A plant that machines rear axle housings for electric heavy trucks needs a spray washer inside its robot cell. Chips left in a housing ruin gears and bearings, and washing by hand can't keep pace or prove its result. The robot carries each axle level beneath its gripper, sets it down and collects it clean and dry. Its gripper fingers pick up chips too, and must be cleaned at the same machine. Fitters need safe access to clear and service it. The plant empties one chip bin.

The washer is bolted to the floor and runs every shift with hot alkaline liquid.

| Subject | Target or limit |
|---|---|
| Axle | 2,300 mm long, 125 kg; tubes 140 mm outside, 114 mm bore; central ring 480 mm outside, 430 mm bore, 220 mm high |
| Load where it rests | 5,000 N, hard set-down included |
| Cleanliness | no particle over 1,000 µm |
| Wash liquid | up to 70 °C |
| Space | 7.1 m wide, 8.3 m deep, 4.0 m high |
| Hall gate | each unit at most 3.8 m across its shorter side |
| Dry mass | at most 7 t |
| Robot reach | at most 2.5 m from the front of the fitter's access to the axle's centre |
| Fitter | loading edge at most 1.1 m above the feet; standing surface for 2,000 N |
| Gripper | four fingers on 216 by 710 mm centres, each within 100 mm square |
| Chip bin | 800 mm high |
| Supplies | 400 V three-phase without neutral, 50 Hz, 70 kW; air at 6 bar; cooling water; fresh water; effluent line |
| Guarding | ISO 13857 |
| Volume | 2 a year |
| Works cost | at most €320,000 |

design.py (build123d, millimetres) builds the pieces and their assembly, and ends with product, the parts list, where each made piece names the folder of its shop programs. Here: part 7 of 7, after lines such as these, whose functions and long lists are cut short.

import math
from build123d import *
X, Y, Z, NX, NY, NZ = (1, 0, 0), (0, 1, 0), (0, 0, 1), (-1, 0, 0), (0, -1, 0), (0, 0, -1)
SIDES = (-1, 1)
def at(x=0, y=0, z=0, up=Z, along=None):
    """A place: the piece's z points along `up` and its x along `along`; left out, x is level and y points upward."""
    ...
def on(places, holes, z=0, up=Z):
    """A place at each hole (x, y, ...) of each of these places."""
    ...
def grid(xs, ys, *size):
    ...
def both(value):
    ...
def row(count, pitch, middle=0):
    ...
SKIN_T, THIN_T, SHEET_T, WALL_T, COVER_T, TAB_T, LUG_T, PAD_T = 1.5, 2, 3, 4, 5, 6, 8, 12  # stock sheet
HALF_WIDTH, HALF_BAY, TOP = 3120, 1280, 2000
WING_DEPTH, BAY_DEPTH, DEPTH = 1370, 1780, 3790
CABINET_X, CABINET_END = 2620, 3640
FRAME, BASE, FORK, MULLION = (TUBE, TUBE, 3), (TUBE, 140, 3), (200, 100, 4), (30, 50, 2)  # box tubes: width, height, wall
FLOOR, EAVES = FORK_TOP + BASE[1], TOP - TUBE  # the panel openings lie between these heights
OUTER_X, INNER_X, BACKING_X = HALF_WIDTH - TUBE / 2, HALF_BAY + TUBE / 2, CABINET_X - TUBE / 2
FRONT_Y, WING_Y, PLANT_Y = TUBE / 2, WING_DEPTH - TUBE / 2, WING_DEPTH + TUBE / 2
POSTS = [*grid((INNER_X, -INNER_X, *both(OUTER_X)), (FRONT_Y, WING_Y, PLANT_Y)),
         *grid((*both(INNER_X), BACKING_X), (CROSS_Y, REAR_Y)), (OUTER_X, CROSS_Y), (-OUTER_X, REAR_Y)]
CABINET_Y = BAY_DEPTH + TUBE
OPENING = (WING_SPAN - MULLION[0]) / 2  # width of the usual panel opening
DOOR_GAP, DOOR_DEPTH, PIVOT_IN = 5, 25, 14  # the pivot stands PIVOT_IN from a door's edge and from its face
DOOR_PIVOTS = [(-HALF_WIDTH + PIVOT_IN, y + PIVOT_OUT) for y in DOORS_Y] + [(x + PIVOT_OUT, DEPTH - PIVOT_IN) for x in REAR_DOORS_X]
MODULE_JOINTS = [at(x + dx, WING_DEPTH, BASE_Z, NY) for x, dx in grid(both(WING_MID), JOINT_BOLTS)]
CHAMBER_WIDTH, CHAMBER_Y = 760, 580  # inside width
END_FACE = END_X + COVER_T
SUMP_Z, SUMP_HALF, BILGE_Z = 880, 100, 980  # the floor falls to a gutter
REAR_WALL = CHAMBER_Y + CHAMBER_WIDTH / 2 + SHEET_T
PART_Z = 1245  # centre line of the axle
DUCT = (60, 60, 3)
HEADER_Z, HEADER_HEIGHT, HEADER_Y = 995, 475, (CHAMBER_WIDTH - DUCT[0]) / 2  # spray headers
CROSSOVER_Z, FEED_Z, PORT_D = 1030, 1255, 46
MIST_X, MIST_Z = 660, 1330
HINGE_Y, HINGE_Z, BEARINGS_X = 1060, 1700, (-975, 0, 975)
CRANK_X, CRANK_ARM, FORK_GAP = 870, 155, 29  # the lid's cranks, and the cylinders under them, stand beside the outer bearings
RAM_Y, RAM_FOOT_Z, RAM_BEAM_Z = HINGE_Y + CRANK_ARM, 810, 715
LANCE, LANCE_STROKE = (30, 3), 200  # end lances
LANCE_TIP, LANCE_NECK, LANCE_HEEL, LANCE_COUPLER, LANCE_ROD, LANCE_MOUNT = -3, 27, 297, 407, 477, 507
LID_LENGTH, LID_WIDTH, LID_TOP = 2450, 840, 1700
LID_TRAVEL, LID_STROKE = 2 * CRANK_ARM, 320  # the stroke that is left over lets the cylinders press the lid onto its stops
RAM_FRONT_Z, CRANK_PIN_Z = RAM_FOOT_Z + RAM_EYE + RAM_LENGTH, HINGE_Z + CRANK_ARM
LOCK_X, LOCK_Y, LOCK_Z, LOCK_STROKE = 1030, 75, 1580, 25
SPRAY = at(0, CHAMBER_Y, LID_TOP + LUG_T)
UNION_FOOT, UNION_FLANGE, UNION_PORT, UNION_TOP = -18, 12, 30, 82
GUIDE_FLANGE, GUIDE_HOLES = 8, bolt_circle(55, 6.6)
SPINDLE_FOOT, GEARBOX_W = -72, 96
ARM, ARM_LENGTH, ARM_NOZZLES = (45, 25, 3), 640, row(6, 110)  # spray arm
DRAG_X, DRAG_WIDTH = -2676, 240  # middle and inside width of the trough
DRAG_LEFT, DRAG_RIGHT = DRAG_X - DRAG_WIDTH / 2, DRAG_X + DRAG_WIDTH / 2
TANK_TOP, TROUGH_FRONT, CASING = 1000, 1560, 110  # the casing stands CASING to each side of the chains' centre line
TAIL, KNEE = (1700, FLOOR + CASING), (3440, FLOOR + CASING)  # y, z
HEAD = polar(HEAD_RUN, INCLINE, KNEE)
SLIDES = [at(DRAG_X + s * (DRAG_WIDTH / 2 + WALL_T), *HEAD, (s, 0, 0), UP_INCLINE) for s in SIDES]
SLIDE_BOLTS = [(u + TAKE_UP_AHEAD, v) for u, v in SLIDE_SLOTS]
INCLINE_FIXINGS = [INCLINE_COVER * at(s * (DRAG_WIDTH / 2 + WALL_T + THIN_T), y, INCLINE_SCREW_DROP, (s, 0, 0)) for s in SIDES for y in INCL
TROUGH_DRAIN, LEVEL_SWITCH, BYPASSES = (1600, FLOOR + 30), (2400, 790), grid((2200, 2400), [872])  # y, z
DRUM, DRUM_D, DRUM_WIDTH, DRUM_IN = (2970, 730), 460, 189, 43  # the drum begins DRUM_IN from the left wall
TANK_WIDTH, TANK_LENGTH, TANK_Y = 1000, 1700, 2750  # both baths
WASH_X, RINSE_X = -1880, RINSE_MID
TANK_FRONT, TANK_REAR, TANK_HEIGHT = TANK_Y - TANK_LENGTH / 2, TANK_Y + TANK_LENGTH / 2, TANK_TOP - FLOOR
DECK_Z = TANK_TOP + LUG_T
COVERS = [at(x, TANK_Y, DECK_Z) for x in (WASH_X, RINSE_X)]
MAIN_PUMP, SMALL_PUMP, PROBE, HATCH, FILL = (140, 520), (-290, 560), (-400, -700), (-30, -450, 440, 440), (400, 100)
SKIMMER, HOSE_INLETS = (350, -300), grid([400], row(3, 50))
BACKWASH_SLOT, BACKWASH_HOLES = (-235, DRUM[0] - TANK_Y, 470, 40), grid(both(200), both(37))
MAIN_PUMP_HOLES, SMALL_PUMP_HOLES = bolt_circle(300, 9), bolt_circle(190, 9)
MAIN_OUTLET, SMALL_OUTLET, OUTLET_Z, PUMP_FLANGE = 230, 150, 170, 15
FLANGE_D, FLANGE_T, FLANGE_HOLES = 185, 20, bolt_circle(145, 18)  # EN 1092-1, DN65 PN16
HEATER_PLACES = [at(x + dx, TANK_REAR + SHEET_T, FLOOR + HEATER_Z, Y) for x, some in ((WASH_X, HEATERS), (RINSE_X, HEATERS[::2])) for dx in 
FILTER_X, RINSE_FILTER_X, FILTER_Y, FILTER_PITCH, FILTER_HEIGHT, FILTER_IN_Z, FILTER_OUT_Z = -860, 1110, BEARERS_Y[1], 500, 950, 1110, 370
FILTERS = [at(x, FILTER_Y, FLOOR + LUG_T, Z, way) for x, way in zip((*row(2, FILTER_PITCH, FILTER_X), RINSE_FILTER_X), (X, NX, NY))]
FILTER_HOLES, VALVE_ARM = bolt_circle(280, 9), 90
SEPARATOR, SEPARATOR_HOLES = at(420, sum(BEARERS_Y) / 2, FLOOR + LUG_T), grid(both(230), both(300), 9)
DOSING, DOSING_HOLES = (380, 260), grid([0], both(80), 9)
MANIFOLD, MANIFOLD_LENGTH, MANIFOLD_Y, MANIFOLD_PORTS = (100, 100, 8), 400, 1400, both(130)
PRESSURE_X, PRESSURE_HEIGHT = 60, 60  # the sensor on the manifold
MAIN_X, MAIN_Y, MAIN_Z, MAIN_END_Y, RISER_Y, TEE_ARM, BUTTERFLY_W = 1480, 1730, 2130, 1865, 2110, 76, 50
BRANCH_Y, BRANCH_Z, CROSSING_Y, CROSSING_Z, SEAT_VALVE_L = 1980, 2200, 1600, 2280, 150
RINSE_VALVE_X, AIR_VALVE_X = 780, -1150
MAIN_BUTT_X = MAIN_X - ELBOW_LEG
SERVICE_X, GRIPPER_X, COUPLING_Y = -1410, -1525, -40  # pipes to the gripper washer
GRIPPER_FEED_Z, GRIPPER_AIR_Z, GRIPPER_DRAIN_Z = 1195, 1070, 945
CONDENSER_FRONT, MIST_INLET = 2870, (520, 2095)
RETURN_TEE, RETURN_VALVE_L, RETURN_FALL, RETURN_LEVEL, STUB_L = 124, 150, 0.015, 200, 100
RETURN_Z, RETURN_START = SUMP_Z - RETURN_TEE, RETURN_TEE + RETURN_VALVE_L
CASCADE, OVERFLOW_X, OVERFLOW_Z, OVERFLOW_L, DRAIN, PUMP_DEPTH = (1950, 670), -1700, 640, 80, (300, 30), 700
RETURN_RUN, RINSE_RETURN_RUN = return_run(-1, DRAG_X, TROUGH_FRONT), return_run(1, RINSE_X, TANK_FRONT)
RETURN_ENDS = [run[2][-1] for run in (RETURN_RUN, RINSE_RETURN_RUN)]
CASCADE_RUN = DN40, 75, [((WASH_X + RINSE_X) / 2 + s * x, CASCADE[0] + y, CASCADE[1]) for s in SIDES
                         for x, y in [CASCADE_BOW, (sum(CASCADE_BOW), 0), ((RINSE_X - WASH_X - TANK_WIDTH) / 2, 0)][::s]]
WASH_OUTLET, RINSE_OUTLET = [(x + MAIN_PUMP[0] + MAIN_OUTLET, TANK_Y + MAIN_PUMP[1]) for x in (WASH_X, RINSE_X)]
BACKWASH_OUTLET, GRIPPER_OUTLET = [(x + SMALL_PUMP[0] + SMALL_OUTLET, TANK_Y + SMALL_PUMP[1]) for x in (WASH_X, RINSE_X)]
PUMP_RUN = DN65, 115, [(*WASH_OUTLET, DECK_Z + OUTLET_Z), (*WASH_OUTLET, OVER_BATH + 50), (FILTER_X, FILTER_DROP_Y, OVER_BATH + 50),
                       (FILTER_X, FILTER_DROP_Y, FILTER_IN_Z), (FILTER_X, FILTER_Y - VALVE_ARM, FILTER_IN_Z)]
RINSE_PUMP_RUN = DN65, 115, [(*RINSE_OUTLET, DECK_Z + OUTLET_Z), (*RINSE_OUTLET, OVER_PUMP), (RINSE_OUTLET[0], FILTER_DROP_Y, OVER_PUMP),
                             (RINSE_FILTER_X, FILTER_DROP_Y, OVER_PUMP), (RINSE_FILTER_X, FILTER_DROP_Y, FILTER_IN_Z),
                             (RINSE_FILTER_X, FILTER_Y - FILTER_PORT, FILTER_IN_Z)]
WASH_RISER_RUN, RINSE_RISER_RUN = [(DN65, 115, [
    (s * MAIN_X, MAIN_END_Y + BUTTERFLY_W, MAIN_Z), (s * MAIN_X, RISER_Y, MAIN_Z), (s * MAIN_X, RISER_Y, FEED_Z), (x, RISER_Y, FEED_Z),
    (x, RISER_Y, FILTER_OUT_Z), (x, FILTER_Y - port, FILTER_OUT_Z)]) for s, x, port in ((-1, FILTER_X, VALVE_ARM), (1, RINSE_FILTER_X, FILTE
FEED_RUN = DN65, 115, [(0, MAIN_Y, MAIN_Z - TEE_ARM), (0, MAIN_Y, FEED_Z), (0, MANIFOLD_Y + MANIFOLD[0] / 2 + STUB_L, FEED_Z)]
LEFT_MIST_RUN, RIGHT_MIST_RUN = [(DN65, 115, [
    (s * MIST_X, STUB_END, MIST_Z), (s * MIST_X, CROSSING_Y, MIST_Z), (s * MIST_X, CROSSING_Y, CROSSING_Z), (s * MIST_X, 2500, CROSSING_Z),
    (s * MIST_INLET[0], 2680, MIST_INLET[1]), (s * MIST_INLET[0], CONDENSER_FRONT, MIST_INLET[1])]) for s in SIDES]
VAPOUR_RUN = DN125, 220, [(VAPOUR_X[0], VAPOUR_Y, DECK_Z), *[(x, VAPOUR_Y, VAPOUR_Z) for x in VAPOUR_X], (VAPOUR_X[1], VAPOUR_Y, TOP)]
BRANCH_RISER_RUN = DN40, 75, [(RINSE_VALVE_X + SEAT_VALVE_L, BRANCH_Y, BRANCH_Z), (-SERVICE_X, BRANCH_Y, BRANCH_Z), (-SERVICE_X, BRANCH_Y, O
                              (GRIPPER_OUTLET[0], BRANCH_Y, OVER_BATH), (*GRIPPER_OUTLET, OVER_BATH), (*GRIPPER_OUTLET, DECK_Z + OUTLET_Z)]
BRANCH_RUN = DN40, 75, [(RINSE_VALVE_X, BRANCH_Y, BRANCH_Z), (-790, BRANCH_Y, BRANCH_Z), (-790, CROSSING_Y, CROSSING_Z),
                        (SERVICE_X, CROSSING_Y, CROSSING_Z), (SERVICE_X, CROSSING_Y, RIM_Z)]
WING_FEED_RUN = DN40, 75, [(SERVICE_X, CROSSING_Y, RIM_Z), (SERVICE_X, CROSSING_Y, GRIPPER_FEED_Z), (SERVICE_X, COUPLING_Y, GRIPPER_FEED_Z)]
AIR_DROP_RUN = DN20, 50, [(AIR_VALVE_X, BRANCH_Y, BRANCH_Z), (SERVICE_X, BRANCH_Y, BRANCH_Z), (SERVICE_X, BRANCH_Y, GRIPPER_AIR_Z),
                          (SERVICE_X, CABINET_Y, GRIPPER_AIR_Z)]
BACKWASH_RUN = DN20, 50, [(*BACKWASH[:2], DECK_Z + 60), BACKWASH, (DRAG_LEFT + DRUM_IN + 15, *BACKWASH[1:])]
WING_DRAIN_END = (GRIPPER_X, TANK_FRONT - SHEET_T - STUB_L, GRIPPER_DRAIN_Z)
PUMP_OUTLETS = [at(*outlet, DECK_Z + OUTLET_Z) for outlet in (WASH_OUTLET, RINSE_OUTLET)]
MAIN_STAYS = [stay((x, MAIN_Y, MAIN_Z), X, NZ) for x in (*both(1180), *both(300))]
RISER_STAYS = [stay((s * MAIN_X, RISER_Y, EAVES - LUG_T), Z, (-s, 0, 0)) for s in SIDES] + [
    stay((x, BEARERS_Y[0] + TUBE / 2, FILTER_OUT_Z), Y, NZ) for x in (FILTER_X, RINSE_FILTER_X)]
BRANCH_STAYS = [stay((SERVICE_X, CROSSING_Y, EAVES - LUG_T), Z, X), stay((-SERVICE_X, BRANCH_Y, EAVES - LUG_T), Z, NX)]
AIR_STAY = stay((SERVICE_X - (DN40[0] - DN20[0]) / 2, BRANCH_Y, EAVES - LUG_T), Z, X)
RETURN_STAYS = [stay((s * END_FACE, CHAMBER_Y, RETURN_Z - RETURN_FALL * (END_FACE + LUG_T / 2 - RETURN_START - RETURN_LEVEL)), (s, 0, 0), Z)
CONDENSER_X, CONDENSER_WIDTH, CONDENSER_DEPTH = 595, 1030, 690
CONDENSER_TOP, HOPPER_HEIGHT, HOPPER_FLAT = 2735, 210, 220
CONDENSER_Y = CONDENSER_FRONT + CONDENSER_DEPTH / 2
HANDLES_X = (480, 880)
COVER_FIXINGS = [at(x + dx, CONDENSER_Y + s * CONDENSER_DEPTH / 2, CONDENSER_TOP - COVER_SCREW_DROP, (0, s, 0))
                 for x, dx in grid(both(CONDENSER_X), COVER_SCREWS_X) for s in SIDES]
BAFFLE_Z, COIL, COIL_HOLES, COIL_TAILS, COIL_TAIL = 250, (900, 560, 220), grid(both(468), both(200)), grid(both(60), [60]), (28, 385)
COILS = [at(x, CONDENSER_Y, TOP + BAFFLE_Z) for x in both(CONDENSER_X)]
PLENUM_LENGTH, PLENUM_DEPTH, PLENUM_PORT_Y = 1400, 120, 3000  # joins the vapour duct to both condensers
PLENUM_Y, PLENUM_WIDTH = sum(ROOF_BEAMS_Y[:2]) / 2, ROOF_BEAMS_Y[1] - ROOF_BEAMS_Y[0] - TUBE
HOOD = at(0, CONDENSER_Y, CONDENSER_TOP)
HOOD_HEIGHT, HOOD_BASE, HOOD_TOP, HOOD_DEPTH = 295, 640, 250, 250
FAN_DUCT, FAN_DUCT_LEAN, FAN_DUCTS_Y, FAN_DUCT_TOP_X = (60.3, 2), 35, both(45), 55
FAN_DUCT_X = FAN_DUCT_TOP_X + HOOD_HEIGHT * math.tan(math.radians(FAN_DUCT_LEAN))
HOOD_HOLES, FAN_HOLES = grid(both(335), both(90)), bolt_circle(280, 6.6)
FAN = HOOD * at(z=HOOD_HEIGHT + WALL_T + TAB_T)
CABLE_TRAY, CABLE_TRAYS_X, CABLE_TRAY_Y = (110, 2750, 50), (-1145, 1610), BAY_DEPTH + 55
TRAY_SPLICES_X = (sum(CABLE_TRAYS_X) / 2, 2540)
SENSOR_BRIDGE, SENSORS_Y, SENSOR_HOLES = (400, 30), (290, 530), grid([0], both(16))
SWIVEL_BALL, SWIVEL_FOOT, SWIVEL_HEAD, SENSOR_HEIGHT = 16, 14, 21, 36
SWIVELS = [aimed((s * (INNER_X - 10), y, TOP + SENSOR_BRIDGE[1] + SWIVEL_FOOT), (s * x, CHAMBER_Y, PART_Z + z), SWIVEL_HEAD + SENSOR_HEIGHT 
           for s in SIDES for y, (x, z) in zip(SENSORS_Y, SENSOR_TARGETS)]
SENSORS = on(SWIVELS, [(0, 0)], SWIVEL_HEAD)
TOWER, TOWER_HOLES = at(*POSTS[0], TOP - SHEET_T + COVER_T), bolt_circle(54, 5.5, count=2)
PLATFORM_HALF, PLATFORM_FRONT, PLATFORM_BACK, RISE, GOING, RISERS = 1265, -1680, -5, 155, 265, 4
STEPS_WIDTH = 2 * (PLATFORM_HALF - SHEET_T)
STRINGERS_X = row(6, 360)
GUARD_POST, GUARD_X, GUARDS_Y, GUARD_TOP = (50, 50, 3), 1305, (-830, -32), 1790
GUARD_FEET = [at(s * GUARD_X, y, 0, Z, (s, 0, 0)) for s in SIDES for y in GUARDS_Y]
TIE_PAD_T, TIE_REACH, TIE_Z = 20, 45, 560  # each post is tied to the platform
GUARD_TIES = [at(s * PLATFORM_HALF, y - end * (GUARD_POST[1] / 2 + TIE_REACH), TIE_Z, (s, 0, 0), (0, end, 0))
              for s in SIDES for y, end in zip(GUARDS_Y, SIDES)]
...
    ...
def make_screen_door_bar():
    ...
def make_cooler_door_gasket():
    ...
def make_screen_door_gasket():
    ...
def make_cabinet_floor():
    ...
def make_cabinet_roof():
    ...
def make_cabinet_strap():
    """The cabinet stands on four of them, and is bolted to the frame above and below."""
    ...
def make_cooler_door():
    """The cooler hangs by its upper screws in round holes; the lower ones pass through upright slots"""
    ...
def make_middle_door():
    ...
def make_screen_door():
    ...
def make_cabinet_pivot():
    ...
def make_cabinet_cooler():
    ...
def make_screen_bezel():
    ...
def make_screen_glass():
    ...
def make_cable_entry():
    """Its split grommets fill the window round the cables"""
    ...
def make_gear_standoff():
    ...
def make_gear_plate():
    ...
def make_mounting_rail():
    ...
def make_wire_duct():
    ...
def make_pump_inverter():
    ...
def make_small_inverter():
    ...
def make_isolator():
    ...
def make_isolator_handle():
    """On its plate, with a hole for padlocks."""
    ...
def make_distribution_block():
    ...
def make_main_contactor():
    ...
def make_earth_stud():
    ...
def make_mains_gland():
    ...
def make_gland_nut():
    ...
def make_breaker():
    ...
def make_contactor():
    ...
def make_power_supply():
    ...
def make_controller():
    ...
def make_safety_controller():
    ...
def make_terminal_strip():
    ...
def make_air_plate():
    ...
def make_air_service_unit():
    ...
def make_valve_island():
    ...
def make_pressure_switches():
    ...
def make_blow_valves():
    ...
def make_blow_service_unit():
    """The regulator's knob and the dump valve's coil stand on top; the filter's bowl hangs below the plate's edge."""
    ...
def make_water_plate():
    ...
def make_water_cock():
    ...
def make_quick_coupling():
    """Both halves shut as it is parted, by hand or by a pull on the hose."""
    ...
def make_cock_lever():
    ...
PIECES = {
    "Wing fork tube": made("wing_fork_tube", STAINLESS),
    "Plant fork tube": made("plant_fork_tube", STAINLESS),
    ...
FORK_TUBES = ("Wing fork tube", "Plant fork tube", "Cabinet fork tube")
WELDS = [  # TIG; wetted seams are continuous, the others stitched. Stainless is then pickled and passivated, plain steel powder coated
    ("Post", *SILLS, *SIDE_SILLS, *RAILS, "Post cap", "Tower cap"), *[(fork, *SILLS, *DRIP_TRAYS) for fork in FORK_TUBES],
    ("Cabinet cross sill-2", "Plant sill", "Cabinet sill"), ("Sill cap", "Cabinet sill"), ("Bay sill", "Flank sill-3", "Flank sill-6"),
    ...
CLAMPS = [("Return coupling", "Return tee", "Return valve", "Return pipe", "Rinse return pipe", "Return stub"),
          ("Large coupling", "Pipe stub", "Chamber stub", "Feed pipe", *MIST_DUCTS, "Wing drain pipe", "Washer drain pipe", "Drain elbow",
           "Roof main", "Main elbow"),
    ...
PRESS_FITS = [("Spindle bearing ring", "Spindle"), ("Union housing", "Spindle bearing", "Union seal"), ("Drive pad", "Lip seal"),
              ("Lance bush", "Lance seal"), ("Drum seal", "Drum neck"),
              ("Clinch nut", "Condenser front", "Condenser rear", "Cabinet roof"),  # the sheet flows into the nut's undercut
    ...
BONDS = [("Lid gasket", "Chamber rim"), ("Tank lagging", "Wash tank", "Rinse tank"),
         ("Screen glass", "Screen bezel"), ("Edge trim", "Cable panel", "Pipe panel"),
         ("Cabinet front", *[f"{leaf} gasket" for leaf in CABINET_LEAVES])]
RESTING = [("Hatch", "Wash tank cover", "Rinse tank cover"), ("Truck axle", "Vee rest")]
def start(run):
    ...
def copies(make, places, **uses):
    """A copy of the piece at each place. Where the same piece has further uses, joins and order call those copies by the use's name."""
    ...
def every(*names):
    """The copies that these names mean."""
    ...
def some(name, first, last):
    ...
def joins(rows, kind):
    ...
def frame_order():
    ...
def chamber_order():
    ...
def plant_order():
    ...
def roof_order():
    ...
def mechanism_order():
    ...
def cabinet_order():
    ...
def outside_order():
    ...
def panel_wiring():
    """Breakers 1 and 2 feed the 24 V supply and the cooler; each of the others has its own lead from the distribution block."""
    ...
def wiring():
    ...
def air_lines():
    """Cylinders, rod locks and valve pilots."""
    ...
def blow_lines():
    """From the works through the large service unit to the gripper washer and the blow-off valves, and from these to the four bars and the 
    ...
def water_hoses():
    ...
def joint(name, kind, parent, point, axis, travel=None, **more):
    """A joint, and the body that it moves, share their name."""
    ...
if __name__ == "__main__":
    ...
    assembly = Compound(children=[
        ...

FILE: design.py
        *copies(make_wash_tank, [at(WASH_X, TANK_Y, FLOOR)]),  # Wash tank
        *copies(make_rinse_tank, [at(RINSE_X, TANK_Y, FLOOR)]),  # Rinse tank
        *copies(make_wash_tank_front, [at(WASH_X, TANK_FRONT, FLOOR, NY)]),  # Wash tank front
        *copies(make_rinse_tank_front, [at(RINSE_X, TANK_FRONT, FLOOR, NY)]),  # Rinse tank front
        *copies(make_wash_tank_rear, [at(WASH_X, TANK_REAR + SHEET_T, FLOOR, NY)]),  # Wash tank rear
        *copies(make_rinse_tank_rear, [at(RINSE_X, TANK_REAR + SHEET_T, FLOOR, NY)]),  # Rinse tank rear
        *copies(make_wash_tank_cover, [at(WASH_X, TANK_Y, TANK_TOP)]),  # Wash tank cover
        *copies(make_rinse_tank_cover, [at(RINSE_X, TANK_Y, TANK_TOP)]),  # Rinse tank cover
        *copies(make_tank_lagging, [at(x + s * TANK_WIDTH / 2, TANK_Y + 40, FLOOR + TANK_HEIGHT / 2, (s, 0, 0))
                 for x, s in ((WASH_X, 1), (RINSE_X, -1), (RINSE_X, 1))]),  # Tank lagging
        *copies(make_hatch, on(COVERS, [HATCH], 20, NZ)),  # Hatch
        *copies(make_handle, on(COVERS, [(HATCH[0] - 60, HATCH[1])], 20)
                + [at(s * x, CONDENSER_Y - 60, CONDENSER_TOP, Z, Y) for s in SIDES for x in HANDLES_X]),  # Handle
        *copies(make_drain_valve, [at(x + DRAIN[0], TANK_FRONT - SHEET_T, FLOOR + DRAIN[1], NY) for x in (WASH_X, RINSE_X)]
                + [at(DRAG_RIGHT + WALL_T, *TROUGH_DRAIN, X, Z)]),  # Drain valve
        *copies(make_heater_socket, HEATER_PLACES),  # Heater socket
        *copies(make_heater, on(HEATER_PLACES, [(0, 0)], 30)),  # Heater
        *copies(make_bath_probe, on(COVERS, [PROBE])),  # Bath probe
        *copies(make_wash_pump, on(COVERS[:1], [MAIN_PUMP])),  # Wash pump
        *copies(make_rinse_pump, on(COVERS[1:], [MAIN_PUMP])),  # Rinse pump
        *copies(make_pipe_flange, PUMP_OUTLETS),  # Pipe flange
        *copies(make_flange_gasket, on(PUMP_OUTLETS, [(0, 0)], -THIN_T)),  # Flange gasket
        *copies(make_flange_bolt, on(PUMP_OUTLETS, FLANGE_HOLES, FLANGE_T),
                joint_bolt=on(MODULE_JOINTS, [(0, 0)], BASE[2])),  # Flange bolt
        *copies(make_small_pump, on(COVERS, [SMALL_PUMP])),  # Small pump
        *copies(make_plant_bolt, on(on(COVERS, [MAIN_PUMP]), MAIN_PUMP_HOLES, PUMP_FLANGE) + on(on(COVERS, [SMALL_PUMP]), SMALL_PUMP_HOLES, PUMP_FLANGE)
                + on(FILTERS, FILTER_HOLES, PUMP_FLANGE) + on([SEPARATOR], SEPARATOR_HOLES, PUMP_FLANGE)
                + on([SEPARATOR * at(*DOSING)], DOSING_HOLES, PUMP_FLANGE) + on(on(COVERS[:1], [SKIMMER]), SMALL_PUMP_HOLES, PUMP_FLANGE),
                slide_bolt=on(SLIDES, SLIDE_BOLTS, PAD_T + 1.6)),  # Plant bolt
        *copies(make_filter_plate, on(FILTERS, [(0, 0)], -LUG_T)),  # Filter plate
        *copies(make_bag_filter, FILTERS),  # Bag filter
        *copies(make_changeover_valve, [at(FILTER_X, FILTER_Y, z) for z in (FILTER_OUT_Z, FILTER_IN_Z)]),  # Changeover valve
        *copies(make_separator_plate, [SEPARATOR * at(z=-LUG_T)]),  # Separator plate
        *copies(make_oil_separator, [SEPARATOR]),  # Oil separator
        *copies(make_skimmer, on(COVERS[:1], [SKIMMER])),  # Skimmer
        *copies(make_dosing_pump, [SEPARATOR * at(*DOSING)]),  # Dosing pump
        *copies(make_filtrate_pipe, [at(DRAG_RIGHT + WALL_T, *DRUM, X)]),  # Filtrate pipe
        *copies(make_bypass_pipe, [at(DRAG_RIGHT + WALL_T, y, z, X) for y, z in BYPASSES],
                return_stub=[at(*end, Y) for end in RETURN_ENDS]),  # Bypass pipe
        *copies(make_cascade_pipe, [start(CASCADE_RUN)]),  # Cascade pipe
        *copies(make_backwash_bar, [start(BACKWASH_RUN)]),  # Backwash bar
        *copies(make_backwash_cap, [at(*BACKWASH_RUN[2][-1], NX)]),  # Backwash cap
        *copies(make_backwash_plate, on(COVERS[:1], [BACKWASH_SLOT])),  # Backwash plate
        *copies(make_return_pipe, [start(RETURN_RUN)]),  # Return pipe
        *copies(make_rinse_return_pipe, [start(RINSE_RETURN_RUN)]),  # Rinse return pipe
        *copies(make_return_valve, [at(s * RETURN_TEE, CHAMBER_Y, RETURN_Z, (s, 0, 0), Y) for s in SIDES]),  # Return valve
        *copies(make_return_tee, [at(0, CHAMBER_Y, RETURN_Z, Y, X)]),  # Return tee
        *copies(make_return_coupling, [at(s * x, CHAMBER_Y, RETURN_Z, X, NY) for x in (RETURN_TEE, RETURN_START) for s in SIDES]
                + [at(*end, Y) for end in RETURN_ENDS]),  # Return coupling
        *copies(make_pipe_stub, [at(*FEED_RUN[2][-1], NY), at(*WING_DRAIN_END, Y)]),  # Pipe stub

        *copies(make_return_stay, RETURN_STAYS),  # Return stay
        *copies(make_main_stay, MAIN_STAYS,
                riser_stay=RISER_STAYS),  # Main stay
        *copies(make_branch_stay, BRANCH_STAYS,
                air_stay=[AIR_STAY]),  # Branch stay
        *copies(make_overflow_stub, [at(OVERFLOW_X, TANK_FRONT - SHEET_T, OVERFLOW_Z, NY)]),  # Overflow stub
        *copies(make_fill_valve, on(COVERS[1:], [FILL])),  # Fill valve
        *copies(make_pump_pipe, [start(PUMP_RUN)]),  # Pump pipe
        *copies(make_rinse_pump_pipe, [start(RINSE_PUMP_RUN)]),  # Rinse pump pipe
        *copies(make_wash_riser, [start(WASH_RISER_RUN)]),  # Wash riser
        *copies(make_rinse_riser, [start(RINSE_RISER_RUN)]),  # Rinse riser
        *copies(make_butterfly_valve, [at(s * MAIN_X, MAIN_END_Y, MAIN_Z, Y, (s, 0, 0)) for s in SIDES]),  # Butterfly valve
        *copies(make_roof_main, [at(s * TEE_ARM, MAIN_Y, MAIN_Z, (s, 0, 0)) for s in SIDES]),  # Roof main
        *copies(make_main_elbow, [at(s * MAIN_BUTT_X, MAIN_Y, MAIN_Z, (0, 0, s), (s, 0, 0)) for s in SIDES],
                drain_elbow=[at(*DRAIN_BUTT, NX, NY)]),  # Main elbow
        *copies(make_main_tee, [at(0, MAIN_Y, MAIN_Z, NY)]),  # Main tee
        *copies(make_feed_pipe, [start(FEED_RUN)]),  # Feed pipe
        *copies(make_manifold, [at(0, MANIFOLD_Y, FEED_Z, X)]),  # Manifold
        *copies(make_manifold_cap, [at(s * MANIFOLD_LENGTH / 2, MANIFOLD_Y, FEED_Z, (s, 0, 0)) for s in SIDES]),  # Manifold cap
        *copies(make_pressure_sensor, [at(PRESSURE_X, MANIFOLD_Y, FEED_Z + MANIFOLD[1] / 2)]),  # Pressure sensor
        *copies(make_chamber_stub, [at(x, REAR_WALL, z, Y) for x, z in [(0, FEED_Z), *grid(both(MIST_X), [MIST_Z])]]),  # Chamber stub
        *copies(make_left_mist_duct, [start(LEFT_MIST_RUN)]),  # Left mist duct
        *copies(make_right_mist_duct, [start(RIGHT_MIST_RUN)]),  # Right mist duct
        *copies(make_vapour_duct, [start(VAPOUR_RUN)]),  # Vapour duct
        *copies(make_branch_riser, [start(BRANCH_RISER_RUN)]),  # Branch riser
        *copies(make_roof_branch, [start(BRANCH_RUN)]),  # Roof branch
        *copies(make_wing_feed_pipe, [start(WING_FEED_RUN)]),  # Wing feed pipe
        *copies(make_air_drop_pipe, [start(AIR_DROP_RUN)]),  # Air drop pipe
        *copies(make_wing_air_pipe, [at(SERVICE_X, COUPLING_Y, GRIPPER_AIR_Z, Y)]),  # Wing air pipe
        *copies(make_wing_drain_pipe, [at(GRIPPER_X, COUPLING_Y, GRIPPER_DRAIN_Z, Y)]),  # Wing drain pipe
        *copies(make_pipe_bracket, [at(GRIPPER_X, y + COVER_T, GRIPPER_DRAIN_Z, NY) for y in (FRONT_Y, WING_Y)]),  # Pipe bracket
        *copies(make_water_valve, [at(RINSE_VALVE_X, BRANCH_Y, BRANCH_Z, X, (0, 1, -2)), at(*WASHER_FEED_RUN[2][-1], (0, -1, -1))]),  # Water valve
        *copies(make_air_valve, [at(AIR_VALVE_X + SEAT_VALVE_L, BRANCH_Y, BRANCH_Z, NX),
                 at(WASHER_AIR_X, AIR_VALVE_Y - SEAT_VALVE_L, WASHER_PIPES_Z, Y, Z)]),  # Air valve
        *copies(make_large_coupling, [at(*butt, NY) for butt in (FEED_RUN[2][-1], LEFT_MIST_RUN[2][0], RIGHT_MIST_RUN[2][0], WING_DRAIN_END,
                 WASHER_DRAIN_RUN[2][0], DRAIN_BUTT)] + [at(x, MAIN_Y, MAIN_Z, X) for x in both(MAIN_BUTT_X)]),  # Large coupling
        *copies(make_medium_coupling, [at(*GRIPPER_OUTLET, DECK_Z + OUTLET_Z), at(SERVICE_X, COUPLING_Y, GRIPPER_FEED_Z, NY), start(WING_FEED_RUN)]),  # Medium coupling
        *copies(make_small_coupling, [at(SERVICE_X, y, GRIPPER_AIR_Z, NY) for y in (COUPLING_Y, CABINET_Y)]),  # Small coupling
        *copies(make_plenum, [at(0, PLENUM_Y, TOP - SHEET_T - PLENUM_DEPTH, Z, Y)]),  # Plenum
        *copies(make_plenum_end, [at(s * PLENUM_LENGTH / 2, PLENUM_Y, TOP - SHEET_T, (s, 0, 0)) for s in SIDES]),  # Plenum end
        *copies(make_plenum_top, [at(0, PLENUM_Y, TOP - SHEET_T)]),  # Plenum top
        *copies(make_plenum_drain, [at(0, PLENUM_Y, TOP - SHEET_T - PLENUM_DEPTH, NZ)]),  # Plenum drain
        *copies(make_condenser_shell, [at(x, CONDENSER_FRONT + THIN_T, TOP, Y) for x in both(CONDENSER_X)]),  # Condenser shell
        *copies(make_condenser_front, [at(-CONDENSER_X, CONDENSER_FRONT + THIN_T, TOP, NY), at(CONDENSER_X, CONDENSER_FRONT, TOP, Y)]),  # Condenser front
        *copies(make_condenser_rear, [at(x, CONDENSER_FRONT + CONDENSER_DEPTH, TOP, NY) for x in both(CONDENSER_X)]),  # Condenser rear
        *copies(make_condenser_baffle, on(COILS, [(0, 0)], -WALL_T)),  # Condenser baffle
        *copies(make_cooling_coil, COILS),  # Cooling coil
        *copies(make_coil_grommet, [coil * at(x, CONDENSER_DEPTH / 2, z, Y) for coil in COILS for x, z in COIL_TAILS]),  # Coil grommet
        *copies(make_condenser_cover, [at(s * CONDENSER_X, CONDENSER_Y, CONDENSER_TOP, NZ, (s, 0, 0)) for s in SIDES]),  # Condenser cover
        *copies(make_clinch_nut, on(COVER_FIXINGS, [(0, 0)], -THIN_T, NZ) + on([at(ENTRY_X, ENTRY_Y, TOP)], ENTRY_HOLES, -SHEET_T, NZ)),  # Clinch nut
        *copies(make_large_clinch_nut, on([HOOD], HOOD_HOLES, -SHEET_T, NZ) + on([at(z=TOP)], STRAPS, -SHEET_T, NZ) + on([at(z=CABINET_FOOT)], STRAPS, SHEET_T)),  # Large clinch nut
        *copies(make_hood_base, [HOOD]),  # Hood base
        *copies(make_hood_cheek, [HOOD * at(0, s * (HOOD_DEPTH / 2 - 10), WALL_T, (0, s, 0)) for s in SIDES]),  # Hood cheek
        *copies(make_hood_top, [FAN * at(z=-TAB_T)]),  # Hood top
        *copies(make_fan_duct, [HOOD * at(s * FAN_DUCT_X, y, WALL_T, Z, (-s, 0, 0)) * Rot(0, FAN_DUCT_LEAN, 0) for s in SIDES for y in FAN_DUCTS_Y]),  # Fan duct
        *copies(make_fan, [FAN]),  # Fan
        *copies(make_hood_bolt, on([HOOD], HOOD_HOLES, WALL_T) + on([FAN], FAN_HOLES, WALL_T),
                backwash_bolt=on(on(COVERS[:1], [BACKWASH_SLOT]), BACKWASH_HOLES, WALL_T),
                coil_bolt=on(COILS, COIL_HOLES, 5 + 1.6),
                strap_bolt=[at(x, y, z, up) for z, up in ((TOP + WALL_T, Z), (FLOOR, NZ)) for x, y in STRAPS]),  # Hood bolt
        *copies(make_cable_tray, [at(x, CABLE_TRAY_Y, TOP, Z, Y) for x in CABLE_TRAYS_X]),  # Cable tray
        *copies(make_sensor_bridge, [at(x, sum(SENSORS_Y) / 2, TOP + SENSOR_BRIDGE[1], NZ, Y) for x in both(INNER_X - 10)]),  # Sensor bridge
        *copies(make_swivel_foot, [at(*(swivel.position - Vector(0, 0, SWIVEL_FOOT))) for swivel in SWIVELS]),  # Swivel foot
        *copies(make_swivel_head, SWIVELS),  # Swivel head
        *copies(make_optical_sensor, SENSORS + [WASHER_SENSOR]),  # Optical sensor
        *copies(make_sensor_screw, on(SENSORS + [WASHER_SENSOR], SENSOR_HOLES, SENSOR_HEIGHT)),  # Sensor screw
        *copies(make_tower_cap, [at(*POSTS[0], TOP - SHEET_T)]),  # Tower cap
        *copies(make_tower_foot, [TOWER]),  # Tower foot
        *copies(make_tower_lamps, [TOWER * at(z=107)]),  # Tower lamps
        *copies(make_step, [at(-STEPS_WIDTH / 2, PLATFORM_FRONT + k * GOING, k * RISE, X) for k in range(RISERS - 1)]),  # Step
        *copies(make_deck, [at(-STEPS_WIDTH / 2, PLATFORM_FRONT + (RISERS - 1) * GOING, (RISERS - 1) * RISE, X)]),  # Deck
        *copies(make_stair_cheek, [at(x, PLATFORM_FRONT, 0, X) for x in (-PLATFORM_HALF, STEPS_WIDTH / 2)]),  # Stair cheek
        *copies(make_stringer, [at(x - SHEET_T / 2, PLATFORM_FRONT, 0, X) for x in STRINGERS_X]),  # Stringer
        *copies(make_front_guard_post, [at(x, GUARDS_Y[0], LUG_T) for x in both(GUARD_X)]),  # Front guard post
        *copies(make_rear_guard_post, [at(x, GUARDS_Y[1], LUG_T) for x in both(GUARD_X)]),  # Rear guard post
        *copies(make_guard_foot, GUARD_FEET),  # Guard foot
        *copies(make_guard_cap, on(GUARD_FEET, [(0, 0)], GUARD_TOP - SHEET_T)),  # Guard cap
        *copies(make_tie_pad, GUARD_TIES),  # Tie pad
        *copies(make_guard_tie, on(GUARD_TIES, [(0, 0)], TIE_PAD_T)),  # Guard tie
        *copies(make_mesh_lug, [mesh * at(x, y, -LUG_T, Z, (x, 0, 0)) for mesh in MESHES for x, y in MESH_HOLES]),  # Mesh lug
        *copies(make_left_mesh_panel, MESHES[:1]),  # Left mesh panel
        *copies(make_right_mesh_panel, MESHES[1:]),  # Right mesh panel
        *copies(make_mesh_clamp, [mesh * at(x, y, MESH_FRAME, Z, (x, 0, 0)) for mesh in MESHES for x, y in MESH_HOLES],
                tray_splice=[at(x, BAY_DEPTH, TOP + CABLE_TRAY[2] / 2, NY, Z) for x in TRAY_SPLICES_X]),  # Mesh clamp
        *copies(make_mesh_screw, on(MESHES, MESH_HOLES, MESH_FRAME + THIN_T)),  # Mesh screw
        *copies(make_light_curtain, CURTAINS),  # Light curtain
        *copies(make_curtain_screw, on(CURTAINS, CURTAIN_HOLES, 5),
                guide_screw=on([SPRAY], GUIDE_HOLES, UNION_FOOT - GUIDE_FLANGE - 1.6, NZ),
                cabinet_pivot_screw=on(CABINET_PIVOT_PLACES, [(0, 0)], -SHEET_T, NZ)),  # Curtain screw
        *copies(make_button_bracket, [BUTTON_BOXES[1] * at(z=-SHEET_T)]),  # Button bracket
        *copies(make_stop_box, STOPS),  # Stop box
        *copies(make_stop_button, on(STOPS, [(0, 0)], 55)),  # Stop button
        *copies(make_button_box, BUTTON_BOXES[1:]),  # Button box
        *copies(make_button_screw, on(BUTTON_BOXES, BOX_HOLES, -SHEET_T, NZ) + on([MAIN_HANDLE, CABINET_STOP], BOX_HOLES, -THIN_T, NZ)
                + on([CHUTE_STOP], BOX_HOLES, -SKIN_T, NZ),
                condenser_screw=on(COVER_FIXINGS, [(0, 0)], SHEET_T),
                tower_screw=on([TOWER], TOWER_HOLES, 5),
                latch_screw=on(LATCHES, LATCH_HOLES, -SKIN_T - 3, NZ),
                door_unit_screw=on([COOLER], COOLER_HOLES, -SKIN_T, NZ) + on([SCREEN], SCREEN_HOLES, -SKIN_T, NZ),
                gear_screw=on([GEAR], grid(DIN_HOLES, DIN_ROWS), 1) + on([GEAR], grid(DIN_HOLES, WIRE_DUCT_ROWS), 2)
                + on(on([GEAR], [*INVERTERS, *MAIN_CONTACTORS, ISOLATOR]), INVERTER_HOLES, 5) + on([at(ENTRY_X, ENTRY_Y, TOP)], ENTRY_HOLES, 5),
                air_unit_screw=on([*on([AIR_PLATE], AIR_UNITS), BLOW_VALVES, BLOW_UNIT], AIR_UNIT_HOLES, 5)),  # Button screw
        *copies(make_stand_leg, on([WASHER], grid(row(2, WASHER_WIDTH - DUCT[0]), row(2, WASHER_LENGTH - DUCT[1])), STAND_Z)),  # Stand leg
        *copies(make_stand_rail, on([WASHER], grid(row(2, WASHER_WIDTH - DUCT[0]), [0]), STAND_Z + STAND_RAIL[1] / 2, Y)),  # Stand rail
        *copies(make_stand_tie, on([WASHER], grid([0], row(2, WASHER_LENGTH - DUCT[1])), STAND_Z + STAND_RAIL[1] / 2, X)),  # Stand tie
        *copies(make_stand_gusset, [WASHER * at(x, y, STAND_Z - LUG_T * (x * y > 0), (0, 0, x * y), (x, 0, 0)) for x, y in STUDS]),  # Stand gusset
        *copies(make_stand_foot, [WASHER * at(x, y, 0, Z, (x, 0, 0)) for x, y in STUDS]),  # Stand foot
        *copies(make_stand_stud, on([WASHER], STUDS, STUD_TOP)),  # Stand stud
        *copies(make_stud_nut, [WASHER * at(x, y, z) for z in (STAND_Z - LUG_T - 14.8, STAND_Z) for x, y in STUDS],
                joint_nut=on(MODULE_JOINTS, [(0, 0)], -BASE[2], NZ),
                flange_nut=on(PUMP_OUTLETS, FLANGE_HOLES, -THIN_T - FLANGE_T, NZ)),  # Stud nut
        *copies(make_tub, [WASHER * at(z=TUB_Z)]),  # Tub
        *copies(make_tub_side, [WASHER * at(s * TUB_WIDTH / 2, 0, TUB_Z, (-s, 0, 0)) for s in SIDES]),  # Tub side
        *copies(make_tub_front, [WASHER * at(0, -TUB_LENGTH / 2, TUB_Z, NY)]),  # Tub front
        *copies(make_tub_rear, [at(GRIPPER_X, TUB_REAR, TUB_Z, NY)]),  # Tub rear
        *copies(make_tub_top, [WASHER * at(z=WASHER_TOP - WALL_T)]),  # Tub top
        *copies(make_window_frame, on([WASHER], FINGER_WINDOWS, WASHER_TOP)),  # Window frame
        *copies(make_finger_spray_bar, [start(FINGER_SPRAY_RUN)]),  # Finger spray bar
        *copies(make_finger_air_bar, [start(FINGER_AIR_RUN)]),  # Finger air bar
        *copies(make_washer_feed_pipe, [start(WASHER_FEED_RUN)]),  # Washer feed pipe
        *copies(make_washer_inlet, [start(WASHER_INLET_RUN)]),  # Washer inlet
        *copies(make_washer_air_pipe, [start(WASHER_AIR_RUN)]),  # Washer air pipe
        *copies(make_washer_air_stub, [at(WASHER_AIR_X, TUB_REAR, WASHER_PIPES_Z, Y)]),  # Washer air stub
        *copies(make_washer_drain_pipe, [start(WASHER_DRAIN_RUN)]),  # Washer drain pipe
        *copies(make_port_neck, [WASHER * at(0, -TUB_LENGTH / 2 - SHEET_T, PORT_Z, NY)]),  # Port neck
        *copies(make_port_coupling, [WASHER * at(0, -TUB_LENGTH / 2 - SHEET_T - 60, PORT_Z, NY, NX)]),  # Port coupling
        *copies(make_port_cap, [WASHER * at(0, -TUB_LENGTH / 2 - SHEET_T - 60, PORT_Z, NY)]),  # Port cap
        *copies(make_panel, PANELS["Panel"][2]),  # Panel
        *copies(make_coupling_panel, PANELS["Coupling panel"][2]),  # Coupling panel
        *copies(make_pipe_panel, PANELS["Pipe panel"][2]),  # Pipe panel
        *copies(make_cable_panel, PANELS["Cable panel"][2]),  # Cable panel
        *copies(make_return_panel, PANELS["Return panel"][2]),  # Return panel
        *copies(make_drag_panel, PANELS["Drag panel"][2]),  # Drag panel
        *copies(make_service_panel, PANELS["Service panel"][2]),  # Service panel
        *copies(make_washer_end_panel, PANELS["Washer end panel"][2]),  # Washer end panel
        *copies(make_rinse_panel, PANELS["Rinse panel"][2]),  # Rinse panel
        *copies(make_flank_panel, PANELS["Flank panel"][2]),  # Flank panel
        *copies(make_bay_panel, PANELS["Bay panel"][2]),  # Bay panel
        *copies(make_link_panel, PANELS["Link panel"][2]),  # Link panel
        *copies(make_middle_panel, PANELS["Middle panel"][2]),  # Middle panel
        *copies(make_fascia, PANELS["Fascia"][2]),  # Fascia
        *copies(make_skirt_panel, PANELS["Skirt panel"][2]),  # Skirt panel
        *copies(make_middle_skirt_panel, PANELS["Middle skirt panel"][2]),  # Middle skirt panel
        *copies(make_washer_side_panel, PANELS["Washer side panel"][2]),  # Washer side panel
        *copies(make_edge_trim, [at(x, PARTITION_Y, CABLE_WINDOW[1], Y) for x in both(CABLE_WINDOW[0])]),  # Edge trim
        *copies(make_grommet, [at(DRAG_CABLE[0], BACK_Y, DRAG_CABLE[1], NY)]),  # Grommet
        *copies(make_panel_tab, on(PANEL_FIXINGS + TROUGH_FIXINGS, [(0, 0)], SKIN_T)
                + [CABINET_FRONT * at(x, y, -TAB_T, Z, (y, 0, 0)) for x, y in FRONT_HOLES]),  # Panel tab
        *copies(make_panel_screw, on(PANEL_FIXINGS, [(0, 0)], 0, NZ),
                cover_screw=INCLINE_FIXINGS + on(TROUGH_FIXINGS, [(0, 0)], 0, NZ) + on([CABINET_FRONT], FRONT_HOLES, THIN_T)),  # Panel screw
        *copies(make_vented_door, SIDE_DOORS),  # Vented door
        *copies(make_door_grille, on(SIDE_DOORS, [GRILLE], SKIN_T)),  # Door grille
        *copies(make_door_stop, on(SIDE_DOORS, [(60 - OPENING / 2, WALL_HEIGHT / 2)], DOOR_DEPTH)),  # Door stop
        *copies(make_door_pivot, SIDE_PIVOTS),  # Door pivot
        *copies(make_rivet_nut, on(SIDE_PIVOTS, [(0, 0)], 0, NZ) + on(CURTAINS, CURTAIN_HOLES, 0, NZ)),  # Rivet nut
        *copies(make_door_latch, LATCHES),  # Door latch
        *copies(make_rod_lock, LATCHES),  # Rod lock
        *copies(make_lock_rod, on(LATCHES, [(0, ROD_TRAVEL)])),  # Lock rod
        *copies(make_rod_slider, UPPER_RODS),  # Rod slider
        *copies(make_upper_lock_rod, UPPER_RODS),  # Upper lock rod
        *copies(make_cabinet_carcass, [at(CABINET_X, CABINET_CENTRE, CABINET_Z, X)]),  # Cabinet carcass

        *copies(make_cabinet_front, [CABINET_FRONT]),  # Cabinet front
        *copies(make_door_stile, DOOR_STILES),  # Door stile
        *copies(make_cooler_door_bar, DOOR_BARS[:2],
                middle_door_bar=DOOR_BARS[2:4]),  # Cooler door bar
        *copies(make_screen_door_bar, DOOR_BARS[4:]),  # Screen door bar
        *copies(make_cooler_door_gasket, DOOR_GASKETS[:1],
                middle_door_gasket=DOOR_GASKETS[1:2]),  # Cooler door gasket
        *copies(make_screen_door_gasket, DOOR_GASKETS[2:]),  # Screen door gasket
        *copies(make_cabinet_floor, [at(CABINET_X, CABINET_Y, CABINET_FOOT)]),  # Cabinet floor
        *copies(make_cabinet_roof, [at(CABINET_X, CABINET_Y, TOP - SHEET_T)]),  # Cabinet roof
        *copies(make_cabinet_strap, [at(x, y, z) for z in (TOP, FLOOR) for x, y in STRAPS] + [at(OUTER_X - 5, y, FLOOR, Z, Y) for _, y in STRAPS]),  # Cabinet strap
        *copies(make_cooler_door, CABINET_DOORS[:1]),  # Cooler door
        *copies(make_middle_door, CABINET_DOORS[1:2]),  # Middle door
        *copies(make_screen_door, CABINET_DOORS[2:]),  # Screen door
        *copies(make_cabinet_pivot, CABINET_PIVOT_PLACES),  # Cabinet pivot
        *copies(make_cabinet_cooler, [COOLER]),  # Cabinet cooler
        *copies(make_screen_bezel, [SCREEN]),  # Screen bezel
        *copies(make_screen_glass, [SCREEN * at(z=9)]),  # Screen glass
        *copies(make_cable_entry, [at(ENTRY_X, ENTRY_Y, TOP)]),  # Cable entry
        *copies(make_gear_standoff, on([GEAR], GEAR_HOLES, -GEAR_STANDOFF - COVER_T)),  # Gear standoff
        *copies(make_gear_plate, [GEAR * at(z=-COVER_T)]),  # Gear plate
        *copies(make_mounting_rail, on([GEAR], grid([0], DIN_ROWS))),  # Mounting rail
        *copies(make_wire_duct, on([GEAR], grid([0], WIRE_DUCT_ROWS))),  # Wire duct
        *copies(make_pump_inverter, on([GEAR], INVERTERS[:2])),  # Pump inverter
        *copies(make_small_inverter, on([GEAR], INVERTERS[2:])),  # Small inverter
        *copies(make_isolator, on([GEAR], [ISOLATOR])),  # Isolator
        *copies(make_isolator_handle, [MAIN_HANDLE]),  # Isolator handle
        *copies(make_distribution_block, on([GEAR], [(CONTROLS_X[3], DIN_ROWS[1])])),  # Distribution block
        *copies(make_main_contactor, on([GEAR], MAIN_CONTACTORS)),  # Main contactor
        *copies(make_earth_stud, EARTH_STUDS),  # Earth stud
        *copies(make_mains_gland, [GLAND]),  # Mains gland
        *copies(make_gland_nut, [GLAND * at(0, 0, -SHEET_T, NZ)]),  # Gland nut
        *copies(make_breaker, on([GEAR], grid(BREAKERS_X, DIN_ROWS[:1]))),  # Breaker
        *copies(make_contactor, on([GEAR], grid(CONTACTORS_X, DIN_ROWS[:1]))),  # Contactor
        *copies(make_power_supply, on([GEAR], [(CONTROLS_X[0], DIN_ROWS[1])])),  # Power supply
        *copies(make_controller, on([GEAR], [(CONTROLS_X[1], DIN_ROWS[1])])),  # Controller
        *copies(make_safety_controller, on([GEAR], [(CONTROLS_X[2], DIN_ROWS[1])])),  # Safety controller
        *copies(make_terminal_strip, on([GEAR], grid(TERMINALS_X, DIN_ROWS[2:]))),  # Terminal strip
        *copies(make_air_plate, [AIR_PLATE * at(z=-COVER_T)]),  # Air plate
        *copies(make_air_service_unit, on([AIR_PLATE], AIR_UNITS[:1])),  # Air service unit
        *copies(make_valve_island, on([AIR_PLATE], AIR_UNITS[1:2])),  # Valve island
        *copies(make_pressure_switches, on([AIR_PLATE], AIR_UNITS[2:])),  # Pressure switches
        *copies(make_blow_valves, [BLOW_VALVES]),  # Blow valves
        *copies(make_blow_service_unit, [BLOW_UNIT]),  # Blow service unit
        *copies(make_water_plate, [WATER_PLATE * at(z=-WALL_T)]),  # Water plate
        *copies(make_water_cock, WATER_COCKS),  # Water cock
        *copies(make_cock_lever, WATER_COCKS),  # Cock lever
        *copies(make_quick_coupling, on(WATER_COCKS, [(0, -COCK_OUTLET)], COCK_REACH, NY)),  # Quick coupling
    ])

    HANDS = ((1, "left", -1), (2, "right", 1))
    DOORS = [("front side door", "Vented door-1", DOOR_PIVOTS[0], NZ, 113), ("rear side door", "Vented door-2", DOOR_PIVOTS[1], NZ, 115),
             ("wash filter door", "Vented door-3", DOOR_PIVOTS[2], NZ, 113), ("rinse filter door", "Vented door-4", DOOR_PIVOTS[3], NZ, 115),
             ("cooler door", "Cooler door", CABINET_PIVOTS[0], Z, 106), ("middle door", "Middle door", CABINET_PIVOTS[1], NZ, 116),
             ("screen door", "Screen door", CABINET_PIVOTS[2], Z, 197)]
    UNLOCKED = {"left lock": LOCK_STROKE, "right lock": LOCK_STROKE}
    bodies = {
        "frame": [],
        "lid": every("Lid shell", "Lid end", "Lid rib", "Lid flange", "Lid arm", "Lid crank", "Hinge hub", "Hinge set screw", "Hinge shaft",
                     "Pillow ring", "Lock lug", "Spray pad", "Union housing", "Union bolt", "Spindle bearing", "Union seal", "Guide bush", "Guide screw",
                     "Lantern ring", "Spray gearmotor", "Spray motor bolt", "Home bracket", "Home sensor", "Sensor nut", "Hose valve-1",
                     "Lid strap", "Hub washer", "Hub screw", "Guide washer", *some("Pivot screw", 1, 2), *some("Pivot nut", 1, 2), *some("Eye shim", 1, 4)),
        "spray arm": every("Spindle", "Spray hub", "Spray arm", "Arm cap", "Arm nozzle", "Spindle bearing ring", "Key-1", "Spray output",
                           "Spindle spacer", "Home disc", "Shaft end screw-1", "Dog screw"),
        "drag": every("Head shaft", "Head bearing ring", "Drag output", "Key-2", "Shaft end washer-1", "Shaft end screw-2", "Set collar-1",
                      *some("Set screw", 1, 2), *[f"{name}-{k}" for name in ("Sprocket", "Shaft hub", "Hub pin") for k in (1, 2)]),
        "drag tail": every("Tail shaft", *[f"{name}-{k}" for name in ("Sprocket", "Shaft hub", "Hub pin") for k in (3, 4)]),
        "drum": every("Drum shell", "Drum disc", "Drum ring", "Drum mesh", "Shaft hub-5", "Hub pin-5", "Drum shaft", "Drum output", "Key-3",
                      "Shaft end washer-2", "Shaft end screw-3", "Set collar-2", "Set screw-3", "Drum neck", "Drum seal", "Mesh band"),
    }
    joints = [joint("lid", "hinge", "frame", (0, HINGE_Y, HINGE_Z), NX, (0, 90), after=UNLOCKED),
              joint("spray arm", "hinge", "lid", (0, CHAMBER_Y, LID_TOP + LUG_T + UNION_PORT), Z),
              joint("drag", "hinge", "frame", (DRAG_X, *HEAD), X), joint("drag tail", "hinge", "frame", (DRAG_X, *TAIL), X),
              joint("drum", "hinge", "frame", (DRAG_LEFT, *DRUM), X)]
    for k, hand, s in HANDS:
        bodies[f"{hand} lance"] = [every(name)[k - 1] for name in ("Lance head", "Lance tube", "Lance inlet", "Hose tail", "Air check valve",
                                                                    "Rod coupler", "Lance piston")]
        bodies.update({f"{hand} lock": [f"Lock bolt-{k}"], f"{hand} barrel": [f"Lid cylinder-{k}"], f"{hand} piston": [f"Lid piston-{k}"]})
        joints += [joint(f"{hand} lance", "slide", "frame", (s * END_FACE, CHAMBER_Y, PART_Z), (-s, 0, 0), (0, LANCE_STROKE)),
                   joint(f"{hand} lock", "slide", "frame", (s * LOCK_X, LOCK_Y, LOCK_Z), (s, 0, 0), (0, LOCK_STROKE)),
                   joint(f"{hand} barrel", "hinge", "frame", (s * CRANK_X, RAM_Y, RAM_FOOT_Z), X),
                   joint(f"{hand} piston", "slide", f"{hand} barrel", (s * CRANK_X, RAM_Y, RAM_FRONT_Z), NZ, (0, LID_TRAVEL))]
    for k, (name, leaf, pivot, axis, swing) in enumerate(DOORS, 1):
        bodies[name] = every(leaf, f"Door latch-{k}", f"Rod lock-{k}", *some("Latch screw", 2 * k - 1, 2 * k))
        bodies[f"{name} rod"] = [f"Lock rod-{k}"]
        joints += [joint(name, "hinge", "frame", (*pivot, WALL_Z), axis, (0, swing), holds_by="hand"),
                   joint(f"{name} rod", "slide", name, tuple(RODS[k - 1]), NZ, (0, ROD_TRAVEL), holds_by=[f"Rod lock-{k}", f"Lock rod-{k}"])]
        if (n := k - len(SIDE_DOORS)) > 0:
            bodies[name] += every(f"Earth stud-{n}", f"{leaf} bar", *some("Door stile", 2 * n - 1, 2 * n))
            bodies[f"{name} upper rod"] = [f"Rod slider-{n}", f"Upper lock rod-{n}"]
            joints.append(joint(f"{name} upper rod", "slide", name, tuple(UPPER_RODS[n - 1].position), Z, (0, ROD_TRAVEL),
                                holds_by=[f"Rod lock-{k}", f"Rod slider-{n}"]))
        else:
            bodies[name].append(f"Door grille-{k}")
    bodies["cooler door"] += every("Cabinet cooler", *some("Door unit screw", 1, 4))
    bodies["screen door"] += every("Screen bezel", "Screen glass", *some("Door unit screw", 5, 8))

    product = {
        "name": "Robot-cell spray washer for truck rear axles",
        "yearly": 2,
        "pieces": PIECES,
        "bodies": bodies,
        # Set screws, shaft end screws and the screws on lid and doors go in with thread locker, wetted threads with sealant.
        "joins": joins(WELDS, "weld") + joins(CLAMPS, "clamp") + joins(PRESS_FITS, "press") + joins(BONDS, "glue") + joins(RESTING, "rests"),
        "joints": joints,
        "stops": [{"joint": "lid", "at": 0, "between": ["Lock lug-1", "Chamber rim-1"]}],
        "loops": [{"between": [f"{hand} piston", "lid"], "at": (s * CRANK_X, RAM_Y, CRANK_PIN_Z), "axis": X} for _, hand, s in HANDS],
        "couples": [{"follows": "drag tail", "drive": "drag", "between": ["Sprocket-3", "Sprocket-1"], "belt": "Drag chain-1"}],
        "drives": [
            # Both lid cylinders pull, with 7360 mm2 each at 6 bar, on arms of 155 mm at the ends of the swing and 219 mm in its middle.
            {"joint": "lid", "by": ["Lid cylinder-1", "Lid piston-1"], "rated": 1200, "peak": 1360, "speed": 20, "brake": True},
            {"joint": "spray arm", "by": ["Spray gearmotor-1", "Spray output-1"], "rated": 40, "peak": 55, "speed": 84},
            {"joint": "drum", "by": ["Drum gearmotor-1", "Drum output-1"], "rated": 150, "peak": 200, "speed": 21},
            {"joint": "drag", "by": ["Drag gearmotor-1", "Drag output-1"], "rated": 200, "peak": 230, "speed": 21},
            *[{"joint": f"{hand} lance", "by": [f"Lance cylinder-{k}", f"Lance piston-{k}"], "rated": 980, "peak": 1170, "speed": 100} for k, hand, _ in HANDS],
            *[{"joint": f"{hand} lock", "by": [f"Lock cylinder-{k}", f"Lock bolt-{k}"], "rated": 410, "peak": 480, "speed": 100} for k, hand, _ in HANDS],
        ],
        # The spray heads carry only the water in them
        "tools": [{"on": "Spray arm-1", "at": (0, CHAMBER_Y, LID_TOP + LUG_T + SPINDLE_FOOT - ARM[1]), "payload_kg": 0.5},
                  *[{"on": f"Lance head-{k}", "at": (s * (END_FACE + LANCE_TIP), CHAMBER_Y, PART_Z), "payload_kg": 0.2} for k, _, s in HANDS]],
        "carries": [{"on": every("Vee rest"), "newtons": 5000}, {"on": every("Deck"), "newtons": 2000}],
        "stands": False,  # it is anchored to the floor; the anchors are set on site and are left out
        "mounted": every(*FORK_TUBES, "Stair cheek", "Guard foot", "Stand foot"),
        "part_of": "robot machining cell, anchored to its floor",
        # 400 V 3~ 50 Hz, 110 A: from the works (4 x 70 mm2), through the cabinet's floor to the isolator and its 125 A fuses, and on in
        #   70 mm2 (149 A) through two contactors to the distribution block. Each load has a 6 mm2 lead, a breaker and its own cable:
        #   wash pump 15 A (4 x 4 mm2) and rinse pump 8 A (4 x 2.5) on the pump inverters; spray arm 0.5 A and fan 1.8 A on the small inverters;
        #   two small pumps 2.6 A, drum 0.6 A, drag 0.8 A and oil separator 0.8 A (4 x 1.5) on a contactor each;
        #   three heater banks of 18 kW, 26 A (4 x 6) on a contactor each; the cabinet cooler across two phases, 0.2 A. Every cable carries earth.
        #   The supply's earth core (70 mm2) ends on a stud beside the gland. That stud, the frame and the cabinet (35 mm2) and each of
        #   its doors (6 mm2) have a lead of their own to the earth terminals.
        # 24 V, 20 A: from the power supply to the PLC, safety controller, touch panel, valve island, blow-off valves, signal tower,
        #   fill valve and dosing pump. PLC inputs: home sensor, five optical sensors, two bath probes, the trough's level switch,
        #   twelve reed switches, the air's pressure switches, the spray's pressure sensor, three buttons.
        # Air, 6 bar: from the works through the small service unit to the valve island, then to six cylinders, two rod locks and thirteen
        #   valves; and through the large one to the gripper washer and the blow-off valves, then to four bars and two lances.
        # Wash: bath, pump, twin bag filter, roof main, nozzles, left return valve, drag, drum, bath. Rinse: bath, pump, bag filter, roof main,
        #   nozzles, right return valve, bath. Fresh water enters the rinse bath, which spills into the wash bath, and that into the effluent line.
        # The three stop buttons and the light curtain go on two channels to the safety controller. It opens two contactors in series with all
        #   motors and heaters, takes the inverters' torque off and cuts the valve island's coils. The rod locks' valves then vent and the locks
        #   grip, while the lid cylinders' closed-centre valves keep their air; last both supplies are dumped.
        "cables": wiring() + panel_wiring() + air_lines() + blow_lines() + water_hoses(),
        "order": [step for stage in (frame_order, chamber_order, plant_order, roof_order, mechanism_order, cabinet_order, outside_order)
                  for steps in stage() for step in steps],
        "show": [{"move": {**UNLOCKED, **{name: ROD_TRAVEL for name in bodies if name.endswith(" rod")}}, "seconds": 0.3},
                 {"move": {"lid": 90, "drum": 40, "drag": 40}, "seconds": 1.8},
                 {"move": {"left lance": LANCE_STROKE, "right lance": LANCE_STROKE, "spray arm": 360, "drum": 80, "drag": 80}, "seconds": 1.4},
                 {"move": {"lid": 0, "drum": 120, "drag": 120}, "seconds": 1.6},
                 {"move": {"left lock": 0, "right lock": 0}, "seconds": 0.3},
                 {"move": {"spray arm": 720, "drum": 360, "drag": 360}, "seconds": 1},
                 {"move": {"left lance": 0, "right lance": 0}, "seconds": 0.4}],
        "spec": {"grams": 6200000, "volts": 400, "watts": 70000, "hot": {heater: 90 for heater in every("Heater")},
                 "flows": [{"of": "water", "bar": 6, "in": (*WASH_OUTLET, DECK_Z + OUTLET_Z + 50), "out": (0, CHAMBER_Y + HEADER_Y, FEED_Z), "bore": 40},
                           {"of": "water", "bar": 0, "in": (0, CHAMBER_Y, SUMP_Z - 30), "out": (DRAG_X, TROUGH_FRONT - 50, RETURN_ENDS[0][2]), "bore": 115}]},
    }
